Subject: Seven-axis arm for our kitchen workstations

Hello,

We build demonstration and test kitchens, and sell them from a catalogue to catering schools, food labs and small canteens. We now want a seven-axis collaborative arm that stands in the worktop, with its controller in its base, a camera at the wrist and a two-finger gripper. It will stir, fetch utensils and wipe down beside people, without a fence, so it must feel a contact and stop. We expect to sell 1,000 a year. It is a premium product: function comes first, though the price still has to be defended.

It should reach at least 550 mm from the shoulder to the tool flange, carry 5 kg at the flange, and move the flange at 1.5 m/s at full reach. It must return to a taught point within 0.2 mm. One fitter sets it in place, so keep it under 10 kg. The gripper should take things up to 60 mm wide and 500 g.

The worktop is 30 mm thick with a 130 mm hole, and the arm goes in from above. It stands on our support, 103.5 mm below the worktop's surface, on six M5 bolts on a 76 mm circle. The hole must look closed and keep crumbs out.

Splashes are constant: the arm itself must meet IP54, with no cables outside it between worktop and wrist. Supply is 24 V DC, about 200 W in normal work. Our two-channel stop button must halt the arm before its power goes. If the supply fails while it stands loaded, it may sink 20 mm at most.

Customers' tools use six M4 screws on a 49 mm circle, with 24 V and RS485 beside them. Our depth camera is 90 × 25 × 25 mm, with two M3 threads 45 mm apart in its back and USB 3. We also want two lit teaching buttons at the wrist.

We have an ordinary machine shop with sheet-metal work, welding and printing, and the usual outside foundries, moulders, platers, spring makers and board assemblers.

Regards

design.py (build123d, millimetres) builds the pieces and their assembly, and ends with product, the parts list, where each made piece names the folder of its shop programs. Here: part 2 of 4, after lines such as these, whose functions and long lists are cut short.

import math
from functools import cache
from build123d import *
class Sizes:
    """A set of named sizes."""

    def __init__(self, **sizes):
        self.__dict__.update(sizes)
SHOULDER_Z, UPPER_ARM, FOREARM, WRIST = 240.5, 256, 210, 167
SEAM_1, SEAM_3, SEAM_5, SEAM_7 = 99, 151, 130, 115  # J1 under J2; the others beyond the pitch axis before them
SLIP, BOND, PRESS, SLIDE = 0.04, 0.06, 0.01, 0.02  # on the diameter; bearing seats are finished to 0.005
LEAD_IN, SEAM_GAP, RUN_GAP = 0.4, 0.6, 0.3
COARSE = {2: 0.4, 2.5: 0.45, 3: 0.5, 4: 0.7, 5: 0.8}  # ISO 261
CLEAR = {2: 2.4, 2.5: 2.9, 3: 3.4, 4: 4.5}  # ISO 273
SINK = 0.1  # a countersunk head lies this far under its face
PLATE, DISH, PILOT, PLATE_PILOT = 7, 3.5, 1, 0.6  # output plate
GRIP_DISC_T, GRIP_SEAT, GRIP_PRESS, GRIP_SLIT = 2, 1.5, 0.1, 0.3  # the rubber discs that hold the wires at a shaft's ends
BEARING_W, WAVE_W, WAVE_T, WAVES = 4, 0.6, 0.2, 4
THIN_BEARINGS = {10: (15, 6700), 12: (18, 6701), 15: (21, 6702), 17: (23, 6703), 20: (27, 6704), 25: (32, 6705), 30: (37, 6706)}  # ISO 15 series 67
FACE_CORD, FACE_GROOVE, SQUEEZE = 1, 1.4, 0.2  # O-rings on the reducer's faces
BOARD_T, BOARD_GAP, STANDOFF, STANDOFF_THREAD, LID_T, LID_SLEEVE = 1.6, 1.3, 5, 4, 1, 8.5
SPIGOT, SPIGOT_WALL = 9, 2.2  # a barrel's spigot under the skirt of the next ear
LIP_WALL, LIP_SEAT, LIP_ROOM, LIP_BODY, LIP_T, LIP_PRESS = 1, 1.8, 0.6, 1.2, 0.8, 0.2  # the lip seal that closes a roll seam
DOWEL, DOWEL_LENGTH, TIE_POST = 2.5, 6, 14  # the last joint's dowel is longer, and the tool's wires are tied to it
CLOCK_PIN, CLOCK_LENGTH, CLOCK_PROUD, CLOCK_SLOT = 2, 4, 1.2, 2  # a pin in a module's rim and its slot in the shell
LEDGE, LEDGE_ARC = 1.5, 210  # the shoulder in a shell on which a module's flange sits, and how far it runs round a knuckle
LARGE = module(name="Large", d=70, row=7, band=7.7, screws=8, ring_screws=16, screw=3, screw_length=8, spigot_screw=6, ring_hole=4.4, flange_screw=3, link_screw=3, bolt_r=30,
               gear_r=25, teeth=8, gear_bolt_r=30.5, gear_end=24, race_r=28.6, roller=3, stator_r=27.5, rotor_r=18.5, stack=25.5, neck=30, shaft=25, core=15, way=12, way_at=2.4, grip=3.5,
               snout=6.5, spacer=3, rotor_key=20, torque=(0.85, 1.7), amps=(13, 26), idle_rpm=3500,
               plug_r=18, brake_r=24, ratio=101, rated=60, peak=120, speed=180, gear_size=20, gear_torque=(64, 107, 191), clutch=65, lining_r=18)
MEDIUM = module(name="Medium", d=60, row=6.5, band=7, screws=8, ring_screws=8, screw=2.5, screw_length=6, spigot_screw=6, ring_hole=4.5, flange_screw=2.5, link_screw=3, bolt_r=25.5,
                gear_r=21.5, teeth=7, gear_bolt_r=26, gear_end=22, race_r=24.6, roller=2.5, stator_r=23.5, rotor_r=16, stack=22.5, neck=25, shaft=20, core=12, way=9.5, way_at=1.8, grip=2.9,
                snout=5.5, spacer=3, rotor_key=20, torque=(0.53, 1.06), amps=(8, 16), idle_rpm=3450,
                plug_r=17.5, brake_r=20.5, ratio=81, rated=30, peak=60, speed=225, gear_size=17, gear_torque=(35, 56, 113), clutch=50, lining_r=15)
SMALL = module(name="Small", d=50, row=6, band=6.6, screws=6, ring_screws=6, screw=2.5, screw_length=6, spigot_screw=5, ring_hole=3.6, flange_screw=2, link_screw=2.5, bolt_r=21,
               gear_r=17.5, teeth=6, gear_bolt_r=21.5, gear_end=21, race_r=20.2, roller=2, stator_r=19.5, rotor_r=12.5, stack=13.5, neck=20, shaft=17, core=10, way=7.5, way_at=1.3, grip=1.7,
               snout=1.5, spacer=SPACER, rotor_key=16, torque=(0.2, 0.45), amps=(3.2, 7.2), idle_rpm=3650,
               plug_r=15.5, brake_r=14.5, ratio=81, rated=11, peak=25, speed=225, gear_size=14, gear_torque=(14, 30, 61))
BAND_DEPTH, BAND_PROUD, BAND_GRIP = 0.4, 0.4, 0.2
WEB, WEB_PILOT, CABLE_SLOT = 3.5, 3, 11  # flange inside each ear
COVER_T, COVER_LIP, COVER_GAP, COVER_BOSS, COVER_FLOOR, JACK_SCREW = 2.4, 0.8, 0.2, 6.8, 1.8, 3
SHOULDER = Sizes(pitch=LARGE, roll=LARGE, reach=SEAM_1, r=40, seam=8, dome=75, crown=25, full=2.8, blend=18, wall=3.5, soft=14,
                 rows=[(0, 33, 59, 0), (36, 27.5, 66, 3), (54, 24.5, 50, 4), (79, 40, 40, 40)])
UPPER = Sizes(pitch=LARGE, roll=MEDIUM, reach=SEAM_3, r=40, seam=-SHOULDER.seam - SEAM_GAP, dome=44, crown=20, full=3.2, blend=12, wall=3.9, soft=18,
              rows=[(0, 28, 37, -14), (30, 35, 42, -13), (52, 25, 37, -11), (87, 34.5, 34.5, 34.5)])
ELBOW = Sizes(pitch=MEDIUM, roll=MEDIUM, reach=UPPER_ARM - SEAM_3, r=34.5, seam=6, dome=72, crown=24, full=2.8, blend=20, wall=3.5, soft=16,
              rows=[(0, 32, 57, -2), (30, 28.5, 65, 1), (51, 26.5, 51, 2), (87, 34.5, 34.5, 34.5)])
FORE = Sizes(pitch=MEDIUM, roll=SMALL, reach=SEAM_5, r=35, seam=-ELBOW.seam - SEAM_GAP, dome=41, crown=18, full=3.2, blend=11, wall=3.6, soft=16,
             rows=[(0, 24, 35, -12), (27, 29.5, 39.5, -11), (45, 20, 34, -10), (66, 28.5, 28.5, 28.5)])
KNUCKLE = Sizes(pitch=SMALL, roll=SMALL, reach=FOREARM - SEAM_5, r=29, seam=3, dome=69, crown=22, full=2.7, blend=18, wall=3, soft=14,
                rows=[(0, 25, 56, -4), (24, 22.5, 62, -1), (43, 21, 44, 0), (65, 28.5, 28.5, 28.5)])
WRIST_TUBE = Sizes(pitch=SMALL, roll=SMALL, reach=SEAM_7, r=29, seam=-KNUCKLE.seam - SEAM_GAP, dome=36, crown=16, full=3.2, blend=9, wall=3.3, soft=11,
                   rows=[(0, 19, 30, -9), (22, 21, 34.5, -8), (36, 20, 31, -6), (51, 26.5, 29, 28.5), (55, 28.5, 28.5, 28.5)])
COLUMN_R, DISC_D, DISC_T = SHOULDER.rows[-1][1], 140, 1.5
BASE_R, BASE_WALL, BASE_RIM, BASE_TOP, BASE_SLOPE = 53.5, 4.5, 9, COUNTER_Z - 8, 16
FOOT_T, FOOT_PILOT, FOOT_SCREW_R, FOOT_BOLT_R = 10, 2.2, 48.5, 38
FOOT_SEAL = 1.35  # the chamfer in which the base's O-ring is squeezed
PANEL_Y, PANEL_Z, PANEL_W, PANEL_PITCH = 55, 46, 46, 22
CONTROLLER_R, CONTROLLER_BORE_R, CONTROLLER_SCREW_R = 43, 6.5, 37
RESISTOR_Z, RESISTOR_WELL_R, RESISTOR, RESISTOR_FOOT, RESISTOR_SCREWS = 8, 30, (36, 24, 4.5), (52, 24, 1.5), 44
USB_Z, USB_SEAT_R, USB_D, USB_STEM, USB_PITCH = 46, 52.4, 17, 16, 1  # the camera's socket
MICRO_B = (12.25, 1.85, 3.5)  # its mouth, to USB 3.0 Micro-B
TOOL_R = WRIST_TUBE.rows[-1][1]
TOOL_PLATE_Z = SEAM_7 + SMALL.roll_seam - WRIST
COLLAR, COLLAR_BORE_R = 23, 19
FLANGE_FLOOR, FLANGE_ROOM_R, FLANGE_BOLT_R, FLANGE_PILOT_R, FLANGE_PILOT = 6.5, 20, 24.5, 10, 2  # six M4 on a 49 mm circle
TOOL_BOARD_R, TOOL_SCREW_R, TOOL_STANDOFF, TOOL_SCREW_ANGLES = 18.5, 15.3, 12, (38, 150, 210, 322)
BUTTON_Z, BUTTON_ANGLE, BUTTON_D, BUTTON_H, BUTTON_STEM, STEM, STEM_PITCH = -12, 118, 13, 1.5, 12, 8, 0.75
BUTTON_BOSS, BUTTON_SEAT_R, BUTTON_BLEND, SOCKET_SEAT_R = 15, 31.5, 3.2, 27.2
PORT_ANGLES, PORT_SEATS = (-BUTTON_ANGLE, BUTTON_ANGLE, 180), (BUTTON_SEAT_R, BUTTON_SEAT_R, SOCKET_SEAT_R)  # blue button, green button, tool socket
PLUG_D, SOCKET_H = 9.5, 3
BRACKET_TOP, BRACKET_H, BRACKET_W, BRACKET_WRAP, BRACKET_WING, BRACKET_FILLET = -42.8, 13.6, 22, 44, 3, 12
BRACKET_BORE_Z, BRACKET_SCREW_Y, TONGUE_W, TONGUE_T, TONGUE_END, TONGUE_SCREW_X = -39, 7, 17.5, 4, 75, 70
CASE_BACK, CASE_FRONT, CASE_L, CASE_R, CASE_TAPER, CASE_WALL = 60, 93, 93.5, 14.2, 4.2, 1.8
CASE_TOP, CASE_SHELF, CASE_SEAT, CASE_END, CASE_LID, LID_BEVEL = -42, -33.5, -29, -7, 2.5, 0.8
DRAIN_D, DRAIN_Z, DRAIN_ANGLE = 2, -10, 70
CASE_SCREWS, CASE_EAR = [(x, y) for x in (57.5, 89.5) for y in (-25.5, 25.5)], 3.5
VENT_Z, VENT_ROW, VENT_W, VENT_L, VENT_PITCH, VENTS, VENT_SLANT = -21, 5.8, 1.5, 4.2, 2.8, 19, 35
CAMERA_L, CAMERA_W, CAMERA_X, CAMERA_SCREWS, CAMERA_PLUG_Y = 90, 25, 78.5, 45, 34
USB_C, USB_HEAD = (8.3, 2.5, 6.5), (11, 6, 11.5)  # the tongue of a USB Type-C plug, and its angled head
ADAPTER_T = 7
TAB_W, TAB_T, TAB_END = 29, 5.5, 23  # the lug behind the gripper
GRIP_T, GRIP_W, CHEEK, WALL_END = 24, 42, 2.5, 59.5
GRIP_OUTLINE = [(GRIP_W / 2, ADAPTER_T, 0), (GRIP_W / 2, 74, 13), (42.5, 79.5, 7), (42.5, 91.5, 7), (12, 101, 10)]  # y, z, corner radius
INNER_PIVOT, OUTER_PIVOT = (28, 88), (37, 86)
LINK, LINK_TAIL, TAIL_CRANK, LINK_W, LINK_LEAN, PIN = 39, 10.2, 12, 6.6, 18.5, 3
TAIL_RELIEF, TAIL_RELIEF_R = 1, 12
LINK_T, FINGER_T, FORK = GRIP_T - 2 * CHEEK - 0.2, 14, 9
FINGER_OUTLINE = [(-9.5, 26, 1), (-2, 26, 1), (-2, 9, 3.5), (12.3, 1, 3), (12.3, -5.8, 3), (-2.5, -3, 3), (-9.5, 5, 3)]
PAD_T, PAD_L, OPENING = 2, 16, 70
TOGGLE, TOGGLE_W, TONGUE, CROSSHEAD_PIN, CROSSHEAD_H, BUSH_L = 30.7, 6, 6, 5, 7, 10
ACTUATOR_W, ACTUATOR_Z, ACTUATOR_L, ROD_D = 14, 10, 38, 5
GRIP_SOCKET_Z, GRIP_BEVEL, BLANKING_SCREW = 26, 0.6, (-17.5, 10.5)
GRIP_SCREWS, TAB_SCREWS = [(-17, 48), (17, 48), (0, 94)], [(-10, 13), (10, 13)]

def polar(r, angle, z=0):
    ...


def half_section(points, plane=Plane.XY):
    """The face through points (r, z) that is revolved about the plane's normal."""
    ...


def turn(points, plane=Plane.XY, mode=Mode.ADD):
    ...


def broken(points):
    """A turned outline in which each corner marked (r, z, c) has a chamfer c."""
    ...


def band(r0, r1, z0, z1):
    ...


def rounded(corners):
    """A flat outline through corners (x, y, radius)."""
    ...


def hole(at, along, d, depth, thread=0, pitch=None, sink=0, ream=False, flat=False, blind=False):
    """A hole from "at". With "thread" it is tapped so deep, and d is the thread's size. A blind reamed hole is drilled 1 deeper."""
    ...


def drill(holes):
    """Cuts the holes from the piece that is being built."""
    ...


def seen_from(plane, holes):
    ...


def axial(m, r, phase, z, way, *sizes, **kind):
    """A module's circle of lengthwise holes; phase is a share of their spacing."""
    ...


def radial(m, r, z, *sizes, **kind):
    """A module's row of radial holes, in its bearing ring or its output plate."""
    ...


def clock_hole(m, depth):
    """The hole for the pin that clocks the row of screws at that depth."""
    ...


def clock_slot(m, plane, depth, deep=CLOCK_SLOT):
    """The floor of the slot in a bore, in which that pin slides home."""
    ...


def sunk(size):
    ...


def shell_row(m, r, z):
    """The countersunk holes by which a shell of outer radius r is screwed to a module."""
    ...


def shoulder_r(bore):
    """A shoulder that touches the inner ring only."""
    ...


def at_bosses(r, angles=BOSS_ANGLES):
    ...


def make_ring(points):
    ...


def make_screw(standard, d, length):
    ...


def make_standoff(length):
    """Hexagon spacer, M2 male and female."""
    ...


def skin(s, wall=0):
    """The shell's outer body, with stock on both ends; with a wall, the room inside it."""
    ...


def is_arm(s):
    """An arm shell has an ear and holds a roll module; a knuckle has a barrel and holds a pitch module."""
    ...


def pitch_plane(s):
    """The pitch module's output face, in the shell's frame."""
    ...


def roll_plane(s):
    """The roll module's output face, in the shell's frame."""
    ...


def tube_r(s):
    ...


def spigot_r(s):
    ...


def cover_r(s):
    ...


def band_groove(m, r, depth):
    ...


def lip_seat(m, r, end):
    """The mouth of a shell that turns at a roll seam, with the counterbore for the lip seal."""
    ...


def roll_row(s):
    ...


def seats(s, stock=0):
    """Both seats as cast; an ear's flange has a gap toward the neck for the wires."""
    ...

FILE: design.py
def shell_holes(s):
    m, plane = s.pitch, pitch_plane(s)
    holes = Sizes(roll=seen_from(roll_plane(s), shell_row(s.roll, tube_r(s) - BAND_DEPTH, -roll_row(s))))
    if is_arm(s):
        holes.link = seen_from(plane, axial(m, m.bolt_r, 1 / 2, WEB, -1, CLEAR[m.link_screw], WEB))
        holes.dowel = seen_from(plane, [hole(polar(m.dowel_r, m.step / 2, WEB), (0, 0, -1), DOWEL + 0.03, WEB, ream=True)])
        holes.cover = seen_from(plane, [hole(p + (0, 0, WEB), (0, 0, -1), 2, WEB, thread=WEB) for p in cover_screws(s)])
    else:
        holes.spigot = seen_from(plane, [h for h in shell_row(m, spigot_r(s), -m.ring_row) if h.along.get_angle(Vector(-1, 0, 0)) > 30])  # none over the neck
    return holes


def shell_cuts(s):
    """What is machined from the casting: both ends, both bores, the band's groove and an ear's opening."""
    p, m, wide = s.pitch, s.roll, s.r + 2
    way, deep = (1, -m.seat) if is_arm(s) else (-1, 0)
    end = -m.roll_seam - way * SEAM_GAP / 2
    mouth = [(m.r, end, LEAD_IN)] if is_arm(s) else lip_seat(m, tube_r(s), end)
    roll = [broken([(0, deep), (m.r, deep), *mouth, (wide, end), (wide, end + 5 * way), (0, end + 5 * way)]), band_groove(m, tube_r(s), roll_row(s))]
    if is_arm(s):
        skirt, seam, step = spigot_r(s) + RUN_GAP, SEAM_GAP - p.pitch_seam, SPIGOT + SEAM_GAP - p.pitch_seam
        pitch = [broken([(0, 0), (p.r, 0), (p.r, step), (skirt, step), (skirt, seam, 0.3), (wide, seam), (wide, seam - 2), (0, seam - 2)]), band(0, cover_r(s), WEB, s.dome)]
    else:
        tip = SPIGOT - p.pitch_seam
        pitch = [broken([(0, -p.seat), (p.r, -p.seat), (p.r, tip, LEAD_IN), (spigot_r(s), tip, 0.3), (spigot_r(s), -p.pitch_seam), (wide, -p.pitch_seam), (wide, tip + 3), (0, tip + 3)])]
    return [(points, roll_plane(s)) for points in roll] + [(points, pitch_plane(s)) for points in pitch]


def roll_slot(s):
    return clock_slot(s.roll, roll_plane(s), roll_row(s))


def spigot_slot(s):
    return clock_slot(s.pitch, pitch_plane(s), s.pitch.ring_row, 2 * CLOCK_SLOT)


def make_shell(s):
    outer, room, rings = skin(s), skin(s, s.wall), seats(s)
    with BuildPart() as part:
        add(outer)
        add(room, mode=Mode.SUBTRACT)
        add(rings)
        for points, plane in shell_cuts(s):
            turn(points, plane, mode=Mode.SUBTRACT)
        extrude(roll_slot(s), SPIGOT, dir=(0, 0, -1), mode=Mode.SUBTRACT)
        if not is_arm(s):
            extrude(spigot_slot(s), SPIGOT, dir=(0, 1, 0), mode=Mode.SUBTRACT)
        drill([h for group in vars(shell_holes(s)).values() for h in group])
    return part.part


def cover_screws(s):
    return [polar(s.pitch.bolt_r - 2.5, a) for a in (0, 180 - s.pitch.step, 180 + s.pitch.step)]


def cover_bodies(s):
    """In the pitch module's frame: the ear's crown, the room under it with the O-ring's rebate and the screw bosses, and their wells."""
    body, rim, high = pitch_plane(s).to_local_coords(skin(s)), cover_r(s) - COVER_GAP, 14
    lean = high * math.tan(math.radians(1.5))
    cone = lambda points, at=(0, 0, 0): Pos(at) * Solid.revolve(half_section(points), 360, Axis.Z)
    boss = [(0, WEB), (COVER_BOSS / 2 - lean / 2, WEB), (COVER_BOSS / 2 + lean / 2, WEB + high), (0, WEB + high)]
    well = [(0, WEB), (CLEAR[2] / 2, WEB), (CLEAR[2] / 2, WEB + COVER_FLOOR), (2.1, WEB + COVER_FLOOR), (2.1 + lean, WEB + high), (0, WEB + high)]
    crown = body & cone([(0, WEB - 1), (rim, WEB - 1), (rim - lean, WEB + high), (0, WEB + high)])
    seat = cover_r(s) - FACE_CORD * (1 - SQUEEZE)
    plug = cone([(0, 0), (seat - lean / 2, 0), (seat + lean / 2, WEB + high), (0, WEB + high)]) - Pos(0, 0, -COVER_T) * body
    room = (Pos(0, 0, -COVER_LIP) * body - plug).cut(*[cone(boss, p) for p in cover_screws(s)])
    return crown, room, [cone(well, p) for p in cover_screws(s)]


def jack_hole(s):
    """With the cover's screws out, a larger screw in this hole bears on the flange and lifts the cover off its O-ring."""
    return hole(cover_screws(s)[0] + (0, 0, WEB), (0, 0, 1), JACK_SCREW, COVER_FLOOR, thread=COVER_FLOOR)


def make_ear_cover(s):
    """The crown of an ear, which comes off for the flange screws and the wires"""
    crown, room, wells = cover_bodies(s)
    with BuildPart() as part:
        add(crown)
        add(room, mode=Mode.SUBTRACT)
        add(wells, mode=Mode.SUBTRACT)
        drill([jack_hole(s)])
    return part.part


def cover_seal_r(s):
    return cover_r(s) - FACE_CORD * (1 - SQUEEZE) / 2


def make_cover_seal(s):
    """An O-ring that follows the cover's rim, under its lip."""
    crown = pitch_plane(s).to_local_coords(skin(s))
    rim = [max((p for p, _ in crown.find_intersection_points(Axis(polar(cover_seal_r(s), a), (0, 0, 1)))), key=lambda p: p.Z) for a in range(5, 360, 10)]
    path = Edge.make_spline([p - (0, 0, COVER_LIP + 0.65 * FACE_CORD) for p in rim], periodic=True)
    with BuildPart() as part:
        for half in (path.trim(0, 0.5), path.trim(0.5, 1)):
            with BuildSketch(Plane(half @ 0, z_dir=half % 0)):
                Circle(FACE_CORD / 2)
            sweep(path=half)
    return part.part


def band_outline(m, r):
    inner, half = r - BAND_DEPTH - BAND_GRIP, m.band / 2 - 0.05
    return broken([(inner, -half), (r + BAND_PROUD, -half, 0.2), (r + BAND_PROUD, half, 0.2), (inner, half)])


def make_band(m, r):
    """The black rubber ring that covers a row of screws; it is moulded smaller than its groove."""
    return make_ring(band_outline(m, r))


def lip_seal_outline(r):
    """From the middle of the seam: the body in the turning shell's counterbore, then the lip on the other shell's end face."""
    out, inner, top, face = r - LIP_WALL + GRIP_PRESS, r - LIP_WALL - LIP_BODY, SEAM_GAP / 2 + LIP_SEAT, -SEAM_GAP / 2
    root, tip = top - LIP_T, r - LIP_WALL - 0.15
    return [(inner, root - 0.3), (inner, top), (out - 0.2, top), (out, top - 0.2), (out, root), (tip - 0.1, root - 0.2), (tip + 0.65, 0), (tip, face - LIP_PRESS)]


def make_lip_seal(r):
    """A V-ring whose greased lip points outward, so that splashes press it shut; it runs outside the slots of the module's pins"""
    return make_ring(lip_seal_outline(r))


# ======================================================================
# Base
# ======================================================================
J1_PLANE = Plane((0, 0, SHOULDER_Z - SEAM_1 + LARGE.roll_seam), x_dir=(0, 1, 0), z_dir=(0, 0, 1))
COLUMN_TOP, BASE_FOOT = SHOULDER_Z - SEAM_1 - SEAM_GAP / 2, FOOT_T
PANEL = Plane((0, PANEL_Y, PANEL_Z), x_dir=(-1, 0, 0), z_dir=(0, 1, 0))


def base_body(stock=0):
    """The base's outside, with the pad for its sockets."""
    top, foot = COLUMN_TOP + stock, BASE_FOOT - stock
    with BuildPart() as body:
        revolve(Plane.XZ * rounded([(0, foot, 0), (BASE_R, foot, 0), (BASE_R, BASE_TOP - BASE_SLOPE, 12), (COLUMN_R, BASE_TOP, 8), (COLUMN_R, top, 0), (0, top, 0)]), Axis.Z)
        for depth, spread in ((-stock / 2, -stock / 4), (12, 6)):
            with BuildSketch(PANEL.offset(-depth)):
                RectangleRounded(PANEL_W + spread, PANEL_W + spread, 10 + spread / 2)
        loft(ruled=True)
    return body.part


def base_room(stock=0):
    seat, rim, wide, slim = J1_PLANE.origin.Z - LARGE.seat, BASE_R - BASE_RIM - stock, BASE_R - BASE_WALL, COLUMN_R - BASE_WALL
    top, foot = COLUMN_TOP + 20, BASE_FOOT - 20
    return Plane.XZ * rounded([(0, foot, 0), (rim, foot, 0), (rim, BASE_FOOT + 10 - stock, 0), (wide, BASE_FOOT + 10 + BASE_RIM - BASE_WALL, 3), (wide, BASE_TOP - BASE_SLOPE - 1.5, 8),
                               (slim, BASE_TOP - 1.5, 12), (slim, seat - 6, 0), (LARGE.r - LEDGE, seat - 3, 0), (LARGE.r - LEDGE, seat + stock, 0), (LARGE.r - stock, seat + 2 * stock, 0),
                               (LARGE.r - stock, top, 0), (0, top, 0)])


def base_holes():
    return Sizes(roll=seen_from(J1_PLANE, shell_row(LARGE, COLUMN_R - BAND_DEPTH, -LARGE.ring_row)),
                 foot=[hole(polar(FOOT_SCREW_R, 22.5 + 45 * k, BASE_FOOT), (0, 0, 1), 4, 10, thread=8.5) for k in range(8)],
                 panel=seen_from(PANEL, [hole((x * PANEL_PITCH / 2, y * PANEL_PITCH / 2, 0), (0, 0, -1), 16, 10, thread=10, pitch=1.5) for y in (1, -1) for x in (1, -1)]),
                 usb_seat=[hole((BASE_R, 0, USB_Z), (-1, 0, 0), USB_D + 3, BASE_R - USB_SEAT_R, flat=True)],
                 usb=[hole((USB_SEAT_R, 0, USB_Z), (-1, 0, 0), USB_STEM, BASE_WALL, thread=BASE_WALL, pitch=USB_PITCH)])


def make_base_housing():
    body = base_body()
    with BuildPart() as part:
        add(body)
        revolve(base_room(), Axis.Z, mode=Mode.SUBTRACT)
        turn(band_groove(LARGE, COLUMN_R, LARGE.ring_row), J1_PLANE, mode=Mode.SUBTRACT)
        for end, size in ((0, FOOT_SEAL), (-1, LEAD_IN)):
            chamfer(part.edges().filter_by(GeomType.CIRCLE).group_by(Axis.Z)[end].sort_by(SortBy.RADIUS)[0], size)
        extrude(clock_slot(LARGE, J1_PLANE, LARGE.ring_row), SPIGOT, mode=Mode.SUBTRACT)
        for group in vars(base_holes()).values():
            drill(group)
    return part.part


def bottom_plate_outline():
    pilot = BASE_R - BASE_RIM - SLIP
    return broken([(0, 0), (BASE_R, 0, LEAD_IN), (BASE_R, FOOT_T, LEAD_IN), (pilot, FOOT_T), (pilot, FOOT_T + FOOT_PILOT, LEAD_IN),
                   (RESISTOR_WELL_R, FOOT_T + FOOT_PILOT, LEAD_IN), (RESISTOR_WELL_R, RESISTOR_Z), (0, RESISTOR_Z)])


def bottom_plate_holes():
    return Sizes(heads=[hole(polar(FOOT_SCREW_R, 22.5 + 45 * k), (0, 0, 1), 7.5, FOOT_T - 3.5, flat=True) for k in range(8)],
                 rim=[hole(polar(FOOT_SCREW_R, 22.5 + 45 * k, FOOT_T - 3.5), (0, 0, 1), CLEAR[4], 3.5) for k in range(8)],
                 mount=[hole(polar(FOOT_BOLT_R, 60 * k), (0, 0, 1), 5, 9.4, thread=8) for k in range(6)],
                 resistor=[hole((h.at.X, 0, RESISTOR_Z), (0, 0, -1), 3, 6.2, thread=5.4) for h in resistor_holes()],
                 board=[hole(polar(CONTROLLER_SCREW_R, 45 + 90 * k, FOOT_T + FOOT_PILOT), (0, 0, -1), 2, 6.4, thread=5.4) for k in range(4)])


def make_bottom_plate():
    with BuildPart() as part:
        turn(bottom_plate_outline())
        for group in vars(bottom_plate_holes()).values():
            drill(group)
    return part.part


def make_counter_disc():
    return make_ring(band(COLUMN_R + 0.4, DISC_D / 2, 0, DISC_T))


def make_controller_board():
    with BuildPart() as part:
        with BuildSketch():
            Circle(CONTROLLER_R)
            Circle(CONTROLLER_BORE_R, mode=Mode.SUBTRACT)
            with PolarLocations(CONTROLLER_SCREW_R, 4, 45):
                Circle(1.1, mode=Mode.SUBTRACT)
        extrude(amount=BOARD_T)
    return part.part


def resistor_holes():
    return [hole((side * RESISTOR_SCREWS / 2, 0, RESISTOR_FOOT[2]), (0, 0, -1), CLEAR[3], RESISTOR_FOOT[2]) for side in (-1, 1)]


def make_resistor():
    """The braking resistor; the bottom plate takes its heat."""
    with BuildPart() as part:
        for sizes in (RESISTOR_FOOT, RESISTOR):
            Box(*sizes, align=(Align.CENTER, Align.CENTER, Align.MIN))
        drill(resistor_holes())
    return part.part


def make_usb_socket():
    """Its plug goes in one way round only. It is screwed in from the front."""
    with BuildPart() as part:
        turn(band(0, USB_STEM / 2, -8, 0))
        with BuildSketch():
            RegularPolygon(USB_D / 2, 6, major_radius=False)
        extrude(amount=3.5)
        with BuildSketch(Plane.XY.offset(3.5)):
            RectangleRounded(*MICRO_B[:2], 0.5)
        extrude(amount=-MICRO_B[2], mode=Mode.SUBTRACT)
    return part.part


def make_panel_socket():
    """M12 socket to IEC 61076-2, screwed in from the front."""
    with BuildPart() as part:
        turn([(0, -10), (8, -10), (8, 0), (6, 0), (6, 13), (5, 13), (5, 5), (0, 5)])
        with BuildSketch():
            RegularPolygon(9, 6, major_radius=False)
        extrude(amount=3.5)
    return part.part

def make_power_switch():
    return make_ring([(0, -14), (8, -14), (8, 0), (9.5, 0), (9, 1.5), (6.5, 1.5), (6.5, 1), (6, 1), (6, 2.5), (0, 2.5)])


# ======================================================================
# Wrist: collar, flange, buttons, plugs and camera
# ======================================================================
TOOL_PLANE = Plane((0, 0, TOOL_PLATE_Z), x_dir=(0, 1, 0), z_dir=(0, 0, 1))
FLANGE_PLANE = TOOL_PLANE.offset(COLLAR)
COLLAR_R, FLANGE_RIM_Z = TOOL_R - BAND_DEPTH, FLANGE_PLANE.origin.Z - SMALL.roll_seam + SEAM_GAP / 2
COLLAR_LAND = TOOL_PLATE_Z - PLATE / 2 - SMALL.band / 2


def collar_outline():
    m, z = SMALL, TOOL_PLATE_Z
    rim, land, spigot = FLANGE_RIM_Z - COLLAR, COLLAR_LAND, m.r - SLIP / 2
    return broken([*lip_seat(m, TOOL_R, rim), (TOOL_R, rim, 0.2), (TOOL_R, land), (COLLAR_R, land), (COLLAR_R, FLANGE_RIM_Z), (spigot, FLANGE_RIM_Z),
                   (spigot, z + COLLAR, LEAD_IN), (COLLAR_BORE_R, z + COLLAR, LEAD_IN), (COLLAR_BORE_R, z), (m.r, z)])


def collar_holes():
    return Sizes(roll=seen_from(TOOL_PLANE, shell_row(SMALL, COLLAR_R, -PLATE / 2)),
                 flange=seen_from(FLANGE_PLANE, radial(SMALL, SMALL.r, -PLATE / 2, SMALL.screw, 6.5, thread=6.5)),
                 clock=seen_from(FLANGE_PLANE, [clock_hole(SMALL, PLATE / 2)]),
                 bracket=[hole((COLLAR_R, y, BRACKET_BORE_Z), (-1, 0, 0), 2.5, 11, thread=11) for y in (-BRACKET_SCREW_Y, BRACKET_SCREW_Y)],
                 lead=[hole((COLLAR_R, 0, BRACKET_BORE_Z), (-1, 0, 0), 5, 10)])


def make_camera_collar():
    with BuildPart() as part:
        turn(collar_outline())
        extrude(clock_slot(SMALL, TOOL_PLANE, PLATE / 2), -SPIGOT, mode=Mode.SUBTRACT)
        drill([h for group in vars(collar_holes()).values() for h in group])
    return part.part


def tool_flange_outline(boss_r=0):
    """With boss_r, it has the ring from which the buttons' bosses are milled."""
    seat, front, back = FLANGE_PLANE.origin.Z + 0.2, BUTTON_Z + BUTTON_BOSS / 2, BUTTON_Z - BUTTON_BOSS / 2
    ring = [(TOOL_R, front), (boss_r, front), (boss_r, back), (TOOL_R, back)] * bool(boss_r)
    return broken([(0, -FLANGE_PILOT), (FLANGE_PILOT_R, -FLANGE_PILOT), (FLANGE_PILOT_R, 0, LEAD_IN), (TOOL_R, 0, 0.6), *ring, (TOOL_R, FLANGE_RIM_Z, 0.5), (SMALL.r, FLANGE_RIM_Z, LEAD_IN),
                   (SMALL.r, seat), (FLANGE_ROOM_R, seat), (FLANGE_ROOM_R, -FLANGE_FLOOR), (0, -FLANGE_FLOOR)])


def button_bosses():
    """The flange's section through the two bosses, which blend into its side."""
    with BuildSketch(Plane.XY.offset(BUTTON_Z), mode=Mode.PRIVATE) as plan:
        Circle(TOOL_R)
        with at_bosses(BUTTON_SEAT_R, PORT_ANGLES[:2]):
            RectangleRounded(BUTTON_BOSS, BUTTON_BOSS, 1, align=(Align.MAX, Align.CENTER))
        fillet([v for v in plan.vertices() if abs(math.hypot(v.X, v.Y) - TOOL_R) < 1e-6 and v.X < 0], BUTTON_BLEND)
        Circle(FLANGE_ROOM_R + 6, mode=Mode.SUBTRACT)
    return plan.sketch


def socket_flat(angle):
    return hole(polar(TOOL_R, angle, BUTTON_Z), polar(-1, angle), BUTTON_BOSS, TOOL_R - SOCKET_SEAT_R, flat=True)


def flange_port(angle, seat):
    """The threaded hole for a button or the socket."""
    depth = seat - FLANGE_ROOM_R + 0.8
    return hole(polar(seat, angle, BUTTON_Z), polar(-1, angle), STEM, depth, thread=depth, pitch=STEM_PITCH)


def tool_flange_holes():
    return Sizes(roll=seen_from(FLANGE_PLANE, shell_row(SMALL, COLLAR_R, -PLATE / 2)),
                 tool=[hole(polar(FLANGE_BOLT_R, 60 * k), (0, 0, -1), 4, 7.25, thread=6.15, flat=True) for k in range(6)],
                 board=[hole(polar(TOOL_SCREW_R, a, -FLANGE_FLOOR), (0, 0, 1), 2, 5.3, thread=4.7) for a in TOOL_SCREW_ANGLES],
                 flat=[socket_flat(PORT_ANGLES[2])], ports=[flange_port(a, seat) for a, seat in zip(PORT_ANGLES, PORT_SEATS)])


def make_tool_flange():
    with BuildPart() as part:
        turn(tool_flange_outline())
        extrude(button_bosses(), BUTTON_BOSS / 2, both=True)
        turn(band_groove(SMALL, TOOL_R, PLATE / 2), FLANGE_PLANE, mode=Mode.SUBTRACT)
        extrude(clock_slot(SMALL, FLANGE_PLANE, PLATE / 2), -SPIGOT, mode=Mode.SUBTRACT)
        for group in vars(tool_flange_holes()).values():
            drill(group)
    return part.part


def make_tool_board():
    with BuildPart() as part:
        with BuildSketch():
            Circle(TOOL_BOARD_R)
            with Locations([polar(TOOL_SCREW_R, -a) for a in TOOL_SCREW_ANGLES]):
                Circle(1.1, mode=Mode.SUBTRACT)
        extrude(amount=BOARD_T)
    return part.part


def make_button_body():
    return make_ring(broken([(0, -BUTTON_STEM), (STEM / 2, -BUTTON_STEM), (STEM / 2, 0), (BUTTON_D / 2, 0), (BUTTON_D / 2, BUTTON_H, 0.8), (5, BUTTON_H), (5, BUTTON_H / 2), (0, BUTTON_H / 2)]))


def make_button_cap():
    return make_ring([(0, BUTTON_H / 2), (5, BUTTON_H / 2), (5, BUTTON_H + 0.3), (3.2, BUTTON_H + 0.5), (3, BUTTON_H + 0.1), (0, BUTTON_H + 0.1)])


def make_grommet():
    """Slit, so that it goes round a lead that has its plugs."""
    with BuildPart() as part:
        revolve(half_section(broken([(1, 0), (2.7, 0, 0.5), (2.7, 5), (1, 5)])), Axis.Z, 355)
    return part.part


def make_round_socket():
    return make_ring([(0, -6), (STEM / 2, -6), (STEM / 2, 0), (5.5, 0), (5.5, SOCKET_H), (3, SOCKET_H), (3, -3), (0, -3)])


def plug_leg(p):
    """Where the lead leaves an angled plug."""
    return Plane((0, 0, p.leg_at), x_dir=(0, 0, 1), z_dir=(1, 0, 0))


def make_angled_plug(p):
    r = PLUG_D / 2
    with BuildPart() as part:
        turn(broken([(0, -SOCKET_H - 3), (3, -SOCKET_H - 3), (3, 0), (r, 0, 0.5), (r, p.length, 1.2), (0, p.length)]))
        for k in range(4):  # grip rings
            turn(band(r - 0.4, r + 1, 2 + 2 * k, 3 + 2 * k), mode=Mode.SUBTRACT)
        for z in (p.length - 2.2, p.length - 3.4):  # end cap
            turn(band(r - 0.3, r + 1, z, z + 0.5), mode=Mode.SUBTRACT)
        turn([(0, 0), (3.7, 0), (3.7, p.leg - 8), (4.3, p.leg - 8), (4.3, p.leg), (0, p.leg)], plug_leg(p))
        for z in (p.leg - 3, p.leg - 5.5):  # collet nut
            turn(band(4, 5, z, z + 0.6), plug_leg(p), mode=Mode.SUBTRACT)
    return part.part


def make_plug_boot(p):
    with BuildPart() as part:
        turn([(0, p.leg), (3.8, p.leg), (2.8, p.leg + p.boot), (0, p.leg + p.boot)], plug_leg(p))
    return part.part


def bracket_holes():
    seat = COLLAR_R + 6
    return Sizes(heads=[hole((TONGUE_END, y, BRACKET_BORE_Z), (-1, 0, 0), 5, TONGUE_END - seat, flat=True) for y in (-BRACKET_SCREW_Y, BRACKET_SCREW_Y)],
                 collar=[hole((seat, y, BRACKET_BORE_Z), (-1, 0, 0), CLEAR[2.5], 8) for y in (-BRACKET_SCREW_Y, BRACKET_SCREW_Y)],
                 lead=[hole((TONGUE_END, 0, BRACKET_BORE_Z), (-1, 0, 0), 5, TONGUE_END - COLLAR_R + 0.5)],
                 case=[hole((TONGUE_SCREW_X, y, CASE_SHELF - TONGUE_T), (0, 0, 1), CLEAR[3], TONGUE_T, sink=sunk(3)) for y in (-4.5, 4.5)])


def bracket_plan():
    with BuildSketch(Plane.XY.offset(BRACKET_TOP)) as plan:
        Circle(COLLAR_R + BRACKET_WING)
        Polygon((0, 0), *[tuple(polar(CASE_BACK, a))[:2] for a in (-BRACKET_WRAP, BRACKET_WRAP)], align=None, mode=Mode.INTERSECT)
        with Locations(((COLLAR_R + CASE_BACK) / 2, 0)):
            Rectangle(CASE_BACK - COLLAR_R, BRACKET_W)
        fillet([v for v in plan.vertices() if abs(abs(v.Y) - BRACKET_W / 2) < 1e-6 and v.X < CASE_BACK - 1], BRACKET_FILLET)
        Circle(COLLAR_R, mode=Mode.SUBTRACT)
    return plan.sketch


def bracket_tongue():
    with BuildSketch(Plane.XY.offset(CASE_SHELF)) as tongue:
        with Locations((CASE_BACK, 0)):
            Rectangle(TONGUE_END - CASE_BACK, TONGUE_W, align=(Align.MIN, Align.CENTER))
    return tongue.sketch


def make_camera_bracket():
    """A saddle on the collar and an arm whose tongue reaches into the camera's case."""
    with BuildPart() as part:
        extrude(bracket_plan(), BRACKET_H)
        extrude(bracket_tongue(), -TONGUE_T)
        for group in vars(bracket_holes()).values():
            drill(group)
    return part.part


def case_outline(taper=0, inset=0):
    with BuildSketch() as outline:
        with Locations(((CASE_BACK + taper + CASE_FRONT) / 2, 0)):
            RectangleRounded(CASE_FRONT - CASE_BACK - taper - 2 * inset, CASE_L - 2 * inset, CASE_R - inset)
    return outline.sketch


def case_plan():
    """The case seen from its lid, with the two screw ears on its back."""
    with BuildSketch() as plan:
        add(case_outline())
        with Locations([(x + 2, y) for x, y in CASE_SCREWS[:2]]):
            SlotCenterToCenter(4.6, 2 * CASE_EAR)
        fillet([v for v in plan.vertices() if abs(v.X - CASE_BACK) < 1e-6 and abs(v.Y) < CASE_L / 2 - CASE_R - 1], 2.6)
    return plan.sketch


def case_room():
    with BuildSketch() as room:
        add(case_outline(inset=CASE_WALL))
        with Locations([(x + 2, y) for x, y in CASE_SCREWS[2:]]):
            Circle(CASE_EAR + 1, mode=Mode.SUBTRACT)
        fillet([v for v in room.vertices() if abs(v.X - CASE_FRONT + CASE_WALL) < 1e-6 and abs(v.Y) < CASE_L / 2 - CASE_R - 1], 3.2)
        with Locations((CASE_BACK, 0)):
            Rectangle(10, TONGUE_W + 3.2)
    return room.sketch


def vents():
    """y, z and slant of each slot: an upright row between two slanted ones."""
    upright = [((k - VENTS // 2) * VENT_PITCH, VENT_Z, 0) for k in range(VENTS)]
    return upright + [(y, VENT_Z + side * VENT_ROW, -side * VENT_SLANT) for side in (-1, 1) for y, _, _ in upright[1::2]]


def case_holes():
    thick = CASE_SEAT - CASE_SHELF
    return Sizes(lid=[hole((x, y, CASE_TOP), (0, 0, 1), 2, 6, thread=5) for x, y in CASE_SCREWS],
                 tongue=[hole((h.at.X, h.at.Y, CASE_SHELF), (0, 0, 1), 3, thick, thread=thick) for h in bracket_holes().case],
                 heads=[hole((CAMERA_X, side * CAMERA_SCREWS / 2, CASE_SHELF), (0, 0, 1), 6, thick - 3, flat=True) for side in (-1, 1)],
                 camera=[hole((CAMERA_X, side * CAMERA_SCREWS / 2, CASE_SEAT - 3), (0, 0, 1), CLEAR[3], 3) for side in (-1, 1)],  # the camera takes 3 mm of screw
                 drains=[hole(Vector(CAMERA_X, side * (CAMERA_L - CAMERA_W) / 2) + polar(CASE_R + 0.5, side * DRAIN_ANGLE, DRAIN_Z), polar(-1, side * DRAIN_ANGLE), DRAIN_D, 3) for side in (-1, 1)],
                 lead=[hole((CAMERA_X, CAMERA_PLUG_Y, CASE_SHELF), (0, 0, 1), 12, thick)])


def camera_nest():
    with BuildSketch(Plane.XY.offset(CASE_SEAT)) as nest:
        with Locations((CAMERA_X, 0)):
            SlotOverall(CAMERA_L + 0.4, CAMERA_W + 0.4, rotation=90)
    return nest.sketch


def make_camera_case():
    with BuildPart() as part:
        extrude(Pos(0, 0, CASE_TOP) * case_plan(), CASE_SEAT - CASE_TOP)
        loft([Pos(0, 0, CASE_SEAT) * case_outline(), Pos(0, 0, CASE_END) * case_outline(CASE_TAPER)], ruled=True)
        extrude(Pos(0, 0, CASE_TOP) * case_room(), CASE_SHELF - CASE_TOP, mode=Mode.SUBTRACT)
        extrude(camera_nest(), CAMERA_W, mode=Mode.SUBTRACT)
        with BuildSketch(Plane.YZ.offset(CASE_FRONT)):
            for y, z, slant in vents():
                with Locations((y, z)):
                    SlotOverall(VENT_L, VENT_W, rotation=90 - slant)
        extrude(amount=-CASE_WALL - 0.3, mode=Mode.SUBTRACT)
        drill([h for group in vars(case_holes()).values() for h in group])
    return part.part


def camera_lid_holes():
    return [hole((x, y, 0), (0, 0, 1), CLEAR[2], CASE_LID, sink=sunk(2)) for x, y in CASE_SCREWS]


def make_camera_lid():
    with BuildPart() as part:
        extrude(case_plan(), CASE_LID)
        chamfer(part.edges().group_by(Axis.Z)[0], LID_BEVEL)
        drill(camera_lid_holes())
    return part.part


def camera_holes():
    return [hole((0, side * CAMERA_SCREWS / 2, 0), (0, 0, 1), 3, 4, thread=4) for side in (-1, 1)]


def make_camera():
    with BuildPart() as part:
        with BuildSketch():
            SlotOverall(CAMERA_L, CAMERA_W, rotation=90)
        extrude(amount=CAMERA_W)
        fillet(part.edges().group_by(Axis.Z)[-1], 1)
        with BuildSketch(Plane.XY.offset(CAMERA_W)):
            SlotOverall(CAMERA_L - 4, CAMERA_W - 4, rotation=90)
        extrude(amount=-1, mode=Mode.SUBTRACT)
        drill(camera_holes())
        with BuildSketch():
            with Locations((0, CAMERA_PLUG_Y)):
                SlotOverall(USB_C[0] - 2 * PRESS, USB_C[1] - 2 * PRESS)
        extrude(amount=USB_C[2], mode=Mode.SUBTRACT)
    return part.part


def make_camera_plug():
    with BuildPart() as part:
        for (length, width, height), side in ((USB_C, 1), (USB_HEAD, -1)):
            with BuildSketch():
                SlotOverall(length, width)
            extrude(amount=side * height)
    return part.part


def make_camera_window():
    """Two depth imagers, the projector and the colour imager look through it"""
    with BuildPart() as part:
        with BuildSketch(Plane.XY.offset(CAMERA_W)):
            SlotOverall(CAMERA_L - 4, CAMERA_W - 4, rotation=90)
        extrude(amount=-1)
        with Locations([(0, y, CAMERA_W) for y in (-32.5, -11, 17.5, 32.5)]):
            Cylinder(4.5, 1, mode=Mode.SUBTRACT)
    return part.part


# ======================================================================
# Gripper. Its flat pieces are drawn with x across, y along the tool and z through the thickness.
# ======================================================================
def adapter_holes():
    return Sizes(heads=[hole(polar(FLANGE_BOLT_R, 60 * k, ADAPTER_T), (0, 0, -1), 9, 4.1, flat=True) for k in range(6)],
                 flange=[hole(polar(FLANGE_BOLT_R, 60 * k, ADAPTER_T - 4.1), (0, 0, -1), CLEAR[4], ADAPTER_T - 4.1) for k in range(6)],
                 tab=[hole((-GRIP_T / 2 - TAB_T, y, z), (1, 0, 0), CLEAR[3], TAB_T, sink=sunk(3)) for y, z in TAB_SCREWS])


def adapter_outline(top=ADAPTER_T):
    pilot = FLANGE_PILOT_R - SLIP / 2
    return broken([(0, 0.3 - FLANGE_PILOT), (pilot, 0.3 - FLANGE_PILOT, 0.3), (pilot, 0), (TOOL_R, 0), (TOOL_R, top), (0, top)])


def adapter_tab():
    with BuildSketch(Plane.XY.offset(ADAPTER_T)) as tab:
        with Locations((-(GRIP_T + TAB_T) / 2, 0)):
            RectangleRounded(TAB_T, TAB_W, 0.8)
    return tab.sketch


def make_gripper_adapter():
    with BuildPart() as part:
        turn(adapter_outline())
        extrude(adapter_tab(), TAB_END - ADAPTER_T)
        for group in vars(adapter_holes()).values():
            drill(group)
    return part.part


def gripper_outline():
    return rounded(GRIP_OUTLINE + [(-x, y, r) for x, y, r in reversed(GRIP_OUTLINE)])


def pivots():
    return [(side * x, y) for side in (1, -1) for x, y in (INNER_PIVOT, OUTER_PIVOT)]


def pin_holes(places, top, depth, tight):
    return [hole((x, y, top), (0, 0, -1 if top > 0 else 1), PIN + (-0.02 if tight else 0.03), depth, ream=True) for x, y in places]


def gripper_body_holes():
    face = CHEEK - GRIP_T / 2
    return Sizes(cover=[hole((x, y, face), (0, 0, 1), 2.5, 8, thread=6.5) for x, y in GRIP_SCREWS],
                 tab=[hole((x, y, face), (0, 0, 1), 3, 10.5, thread=9) for x, y in TAB_SCREWS],
                 pins=pin_holes(pivots(), GRIP_T / 2, CHEEK, True),
                 spare=[hole((*BLANKING_SCREW, GRIP_T / 2), (0, 0, -1), 2, 6, thread=5, sink=sunk(2))],
                 socket=[hole((GRIP_W / 2, GRIP_SOCKET_Z, 0), (-1, 0, 0), STEM, 3, thread=3, pitch=STEM_PITCH)])


def gripper_room():
    """The actuator's nest with a bay on each side, the rod's slot, and the open room of the linkage round one post."""
    with BuildSketch() as room:
        with Locations((0, ACTUATOR_Z + ACTUATOR_L / 2)):
            RectangleRounded(ACTUATOR_W + 0.1, ACTUATOR_L + 0.1, 2.6)
        with Locations((0, ACTUATOR_Z + 20.5)):
            RectangleRounded(GRIP_W - 6, 25, 3)
        with Locations((0, ACTUATOR_Z + ACTUATOR_L + 2)):
            Rectangle(ROD_D + 1, 6)
        with Locations((0, WALL_END)):
            RectangleRounded(29, 18, 3)
            Rectangle(100, 50, align=(Align.CENTER, Align.MIN))
        with Locations((0, GRIP_OUTLINE[-1][1])):
            RectangleRounded(16, 26, 4, mode=Mode.SUBTRACT)
    return room.sketch


def make_gripper_body():
    with BuildPart() as part:
        extrude(Pos(0, 0, CHEEK - GRIP_T / 2) * gripper_outline(), GRIP_T - CHEEK)
        chamfer(part.edges().group_by(Axis.Z)[-1], GRIP_BEVEL)
        extrude(gripper_room(), GRIP_T / 2 - CHEEK, both=True, mode=Mode.SUBTRACT)
        drill([h for group in vars(gripper_body_holes()).values() for h in group])
    return part.part


def gripper_cover_holes():
    return Sizes(cover=[hole((x, y, -GRIP_T / 2), (0, 0, 1), CLEAR[2.5], CHEEK, sink=sunk(2.5)) for x, y in GRIP_SCREWS],
                 tab=[hole((x, y, -GRIP_T / 2), (0, 0, 1), CLEAR[3], CHEEK) for x, y in TAB_SCREWS],
                 pins=pin_holes(pivots(), -GRIP_T / 2, CHEEK, False))


def make_gripper_cover():
    with BuildPart() as part:
        extrude(Pos(0, 0, -GRIP_T / 2) * gripper_outline(), CHEEK)
        drill([h for group in vars(gripper_cover_holes()).values() for h in group])
    return part.part


def bar(start, end, width):
    """A round-ended bar along x."""
    with BuildSketch() as outline:
        with Locations(((start + end) / 2, 0)):
            SlotCenterToCenter(end - start, width)
    return outline.sketch


INNER_FORKS = [(-LINK_TAIL - FORK, 4.5 - LINK_TAIL, BUSH_L + 0.2), (LINK - FORK, LINK + FORK, FINGER_T + 0.2)]
TOGGLE_FORKS = [(-FORK, FORK - 1.5, TONGUE + 0.2), (TOGGLE - 7, TOGGLE + FORK, FINGER_T + 0.2)]
FORK_CORNER, LINK_RECESS = 1.6, 3


def forks(gaps):
    """The gaps across a bar, each from x to x and so wide."""
    with BuildSketch(Plane.XZ, mode=Mode.PRIVATE) as outline:
        for start, end, width in gaps:
            with Locations(((start + end) / 2, 0)):
                RectangleRounded(end - start, width, FORK_CORNER)
    return outline.sketch


def link_recess():
    with BuildSketch(Plane.XZ.offset(LINK_W / 2), mode=Mode.PRIVATE) as outline:
        with Locations(((LINK - FORK + 2) / 2, 0)):
            RectangleRounded(LINK - FORK - 7, FINGER_T, 2.6)
    return outline.sketch


def link_tail():
    """Its flank is hollowed to pass the outer link's eye."""
    with BuildSketch(mode=Mode.PRIVATE) as tail:
        add(bar(-LINK_TAIL, 0, LINK_W))
        with Locations((-0.6 * LINK_TAIL, TAIL_RELIEF - LINK_W / 2 - TAIL_RELIEF_R)):
            Circle(TAIL_RELIEF_R, mode=Mode.SUBTRACT)
    return Rot(0, 0, TAIL_CRANK) * tail.sketch


def inner_link_holes():
    return pin_holes([tuple(polar(-LINK_TAIL, TAIL_CRANK))[:2], (0, 0), (LINK, 0)], LINK_T / 2, LINK_T, False)


def make_inner_link():
    """The driven link: the toggle pushes on its tail, which is cranked to stay off dead centre when the fingers are open."""
    with BuildPart() as part:
        extrude(bar(0, LINK, LINK_W), LINK_T / 2, both=True)
        extrude(link_tail(), FINGER_T / 2, both=True)
        extrude(forks(INNER_FORKS), LINK_W, both=True, mode=Mode.SUBTRACT)
        drill(inner_link_holes())
    return part.part


def make_outer_link():
    with BuildPart() as part:
        extrude(bar(0, LINK, LINK_W), LINK_T / 2, both=True)
        extrude(forks(INNER_FORKS[1:]), LINK_W, both=True, mode=Mode.SUBTRACT)
        extrude(link_recess(), -LINK_RECESS, mode=Mode.SUBTRACT)
        drill(inner_link_holes()[1:])
    return part.part


def toggle_holes():
    return pin_holes([(0, 0), (TOGGLE, 0)], LINK_T / 2, LINK_T, True)


def make_toggle():
    with BuildPart() as part:
        extrude(bar(0, TOGGLE, TOGGLE_W), LINK_T / 2 - 0.2, both=True)
        extrude(forks(TOGGLE_FORKS), TOGGLE_W, both=True, mode=Mode.SUBTRACT)
        drill(toggle_holes())
    return part.part


def bush_outline():
    return broken([(PIN / 2 + 0.015, -BUSH_L / 2), (LINK_W / 2, -BUSH_L / 2), (LINK_W / 2, BUSH_L / 2, 0.2), (PIN / 2 + 0.015, BUSH_L / 2)])


def make_toggle_bush():
    return make_ring(bush_outline())


def crosshead_holes():
    return Sizes(pins=pin_holes([(-CROSSHEAD_PIN, 0), (CROSSHEAD_PIN, 0)], TONGUE / 2, TONGUE, False),
                 rod=[hole((0, -CROSSHEAD_H / 2, 0), (0, 1, 0), 3, CROSSHEAD_H, thread=CROSSHEAD_H)])


def make_crosshead():
    with BuildPart() as part:
        extrude(bar(-CROSSHEAD_PIN, CROSSHEAD_PIN, CROSSHEAD_H), TONGUE / 2, both=True)
        drill(crosshead_holes().pins + crosshead_holes().rod)
    return part.part


def finger_holes():
    return pin_holes([(0, 0), (OUTER_PIVOT[0] - INNER_PIVOT[0], OUTER_PIVOT[1] - INNER_PIVOT[1])], FINGER_T / 2, FINGER_T, True)


def make_finger():
    with BuildPart() as part:
        extrude(rounded(FINGER_OUTLINE), FINGER_T / 2, both=True)
        drill(finger_holes())
    return part.part


def make_finger_pad():
    with BuildPart() as part:
        with BuildSketch():
            RectangleRounded(FINGER_T, PAD_L, 1)
        extrude(amount=PAD_T)
    return part.part


def make_actuator():
    with BuildPart() as part:
        with BuildSketch():
            with Locations((0, ACTUATOR_Z + ACTUATOR_L / 2)):
                RectangleRounded(ACTUATOR_W, ACTUATOR_L, 2.6)
        extrude(amount=GRIP_T / 2 - CHEEK, both=True)
        turn(band(0, ROD_D / 2 + 0.03, -26, 0), Plane((0, ACTUATOR_Z + ACTUATOR_L, 0), z_dir=(0, 1, 0)), mode=Mode.SUBTRACT)
    return part.part


def linkage(lean):
    """The finger's pin, the tail's pin and the crosshead's pin when the links lean inward by that angle."""
    tail = Vector(INNER_PIVOT) - polar(LINK_TAIL, 90 + lean + TAIL_CRANK)
    return Vector(INNER_PIVOT) + polar(LINK, 90 + lean), tail, Vector(CROSSHEAD_PIN, tail.Y - math.sqrt(TOGGLE ** 2 - (tail.X - CROSSHEAD_PIN) ** 2))


def lean_at(gap):
    """The links' lean at that gap between the pads."""
    return math.degrees(math.asin((INNER_PIVOT[0] + FINGER_OUTLINE[0][0] - PAD_T - gap / 2) / LINK))


# ======================================================================
# Parts list
# ======================================================================
SHAPES, PIECES, PLACES = {}, {}, {}
WHITE, SILVER, BLACK = "#f1f2f3 paint", "aluminium", "#151617 anodised aluminium"
SHELLS = {"Shoulder shell": SHOULDER, "Upper arm shell": UPPER, "Elbow shell": ELBOW, "Forearm shell": FORE, "Wrist knuckle shell": KNUCKLE, "Wrist tube shell": WRIST_TUBE}
COVERS = {"Shoulder cover": UPPER, "Elbow cover": FORE, "Wrist cover": WRIST_TUBE}
BAND_R = {LARGE: COLUMN_R, MEDIUM: tube_r(UPPER), SMALL: TOOL_R}


def made(name, material, finish, make, *sizes):
    if name not in SHAPES:
        SHAPES[name], PIECES[name] = make(*sizes), {"folder": name.lower().replace(" ", "_"), "material": material, "finish": finish}
    return name


def bought(name, sold_as, make, *sizes, density=0, **more):
    if name not in SHAPES:
        SHAPES[name], PIECES[name] = make(*sizes), {"bought": sold_as, **more}
        if density:
            PIECES[name]["grams"] = round(SHAPES[name].volume * density / 1000, 1)
    return name


def tapped(holes):
    return [{"male": False, "d": h.d, "pitch": h.pitch, "from": list(h.at), "to": list(h.at + h.along * h.thread)} for h in holes if h.thread]


def stud(d, pitch, start, end):
    return [{"male": True, "d": d, "pitch": pitch, "from": [0, 0, start], "to": [0, 0, end]}]


STEEL = dict(material="steel", finish="steel", density=7.85)
NITRILE = dict(material="rubber NBR", finish="black rubber", density=1.25)
SPRINGY = dict(material="spring steel", finish="blackened steel", density=7.85, flexible=True)
NICKEL = dict(material="brass", finish="chrome")


def standoff(length):
    return bought(f"Standoff M2x{length}", f"brass hexagon spacer M2 x {length}, male and female", make_standoff, length, material="brass", finish="brass", density=8.5,
                  threads=stud(2, COARSE[2], 0, -STANDOFF_THREAD) + tapped([hole((0, 0, length), (0, 0, -1), 2, STANDOFF_THREAD, thread=STANDOFF_THREAD)]))


def dowel(d, length):
    return bought(f"Pin {d}x{length}", f"ISO2338 {d}x{length}", make_ring, broken([(0, 0), (d / 2, 0, 0.3), (d / 2, length, 0.3), (0, length)]))


# ======================================================================
# Assembly: each copy with its place, its body and its step
# ======================================================================
LINKS = ["base", "shoulder", "upper arm", "elbow", "forearm", "wrist knuckle", "wrist tube", "hand"]
BODIES, JOINS, JOINTS, COUPLES, DRIVES, LOOPS, HARNESSES = {link: [] for link in LINKS}, [], [], [], [], [], []
OVER = Rot(180, 0, 0)


def spot(frame, *point):
    return [round(v, 3) for v in (frame * Pos(*point)).position]


def way(frame, *direction):
    return [round(v, 6) for v in (frame * Pos(*direction)).position - frame.position]


def fit(name, place, body):
    PLACES.setdefault(name, []).append(place)
    BODIES.setdefault(body, []).append(f"{name}-{len(PLACES[name])}")
    return BODIES[body][-1]


def put(steps, names, side=None, travel=100):
    """One step of the order: the copies come from that side."""
    steps.append({"put": [names] if isinstance(names, str) else names, **({"from": side, "travel": travel} if side else {})})
    return names


def put_group(steps, name, inner, side, travel=100):
    steps.append({"group": name, "steps": inner})
    put(steps, "@" + name, side, travel)

def screw_in(steps, frame, holes, d, length, body):
    """A screw in each hole, set with thread locker: countersunk where the hole is, else a cap screw."""
    standard = "ISO10642" if holes[0].sink else "ISO4762"
    name, sides = bought(f"{'Countersunk' if holes[0].sink else 'Cap'} screw M{d}x{length}", f"{standard} M{d}x{length}", make_screw, standard, d, length), {}
    for h in holes:
        place = frame * Plane(h.at + h.along * (SINK if h.sink else 0), z_dir=-h.along).location
        sides.setdefault(tuple(way(frame, -h.along)), []).append(fit(name, place, body))
    for side, names in sides.items():
        put(steps, names, list(side), length + 12)
    return names[-1]


def fit_clock_pin(steps, frame, h, holder, body):
    place = frame * Plane(h.at - h.along * CLOCK_PROUD, z_dir=h.along).location
    JOINS.append([put(steps, fit(dowel(CLOCK_PIN, CLOCK_LENGTH), place, body), way(frame, -h.along), 10), holder, "press"])


def fit_bearing(steps, bore, place, shaft, seat, side, slides=None):
    """A thin ball bearing between a shaft and a seat, each given as (copy, body). The ring named in "slides" isn't pressed."""
    out, number = THIN_BEARINGS[bore]
    sold_as, split, rings = f"sealed ball bearing {number}-2RS {bore}x{out}x{BEARING_W}", shoulder_r(bore), []
    for half, r0, r1, (mate, body) in (("inner", bore / 2, split, shaft), ("outer", split + 0.05, out / 2, seat)):
        name = bought(f"Bearing {number} {half} ring", sold_as, make_ring, broken([(*p, 0.2) if p[0] in (bore / 2, out / 2) else p for p in band(r0, r1, 0, BEARING_W)]),
                      material="steel", finish="steel", density=5.6)
        rings.append(fit(name, place, body))
        if half != slides:
            JOINS.append([rings[-1], mate, "press"])
    put(steps, rings, side)
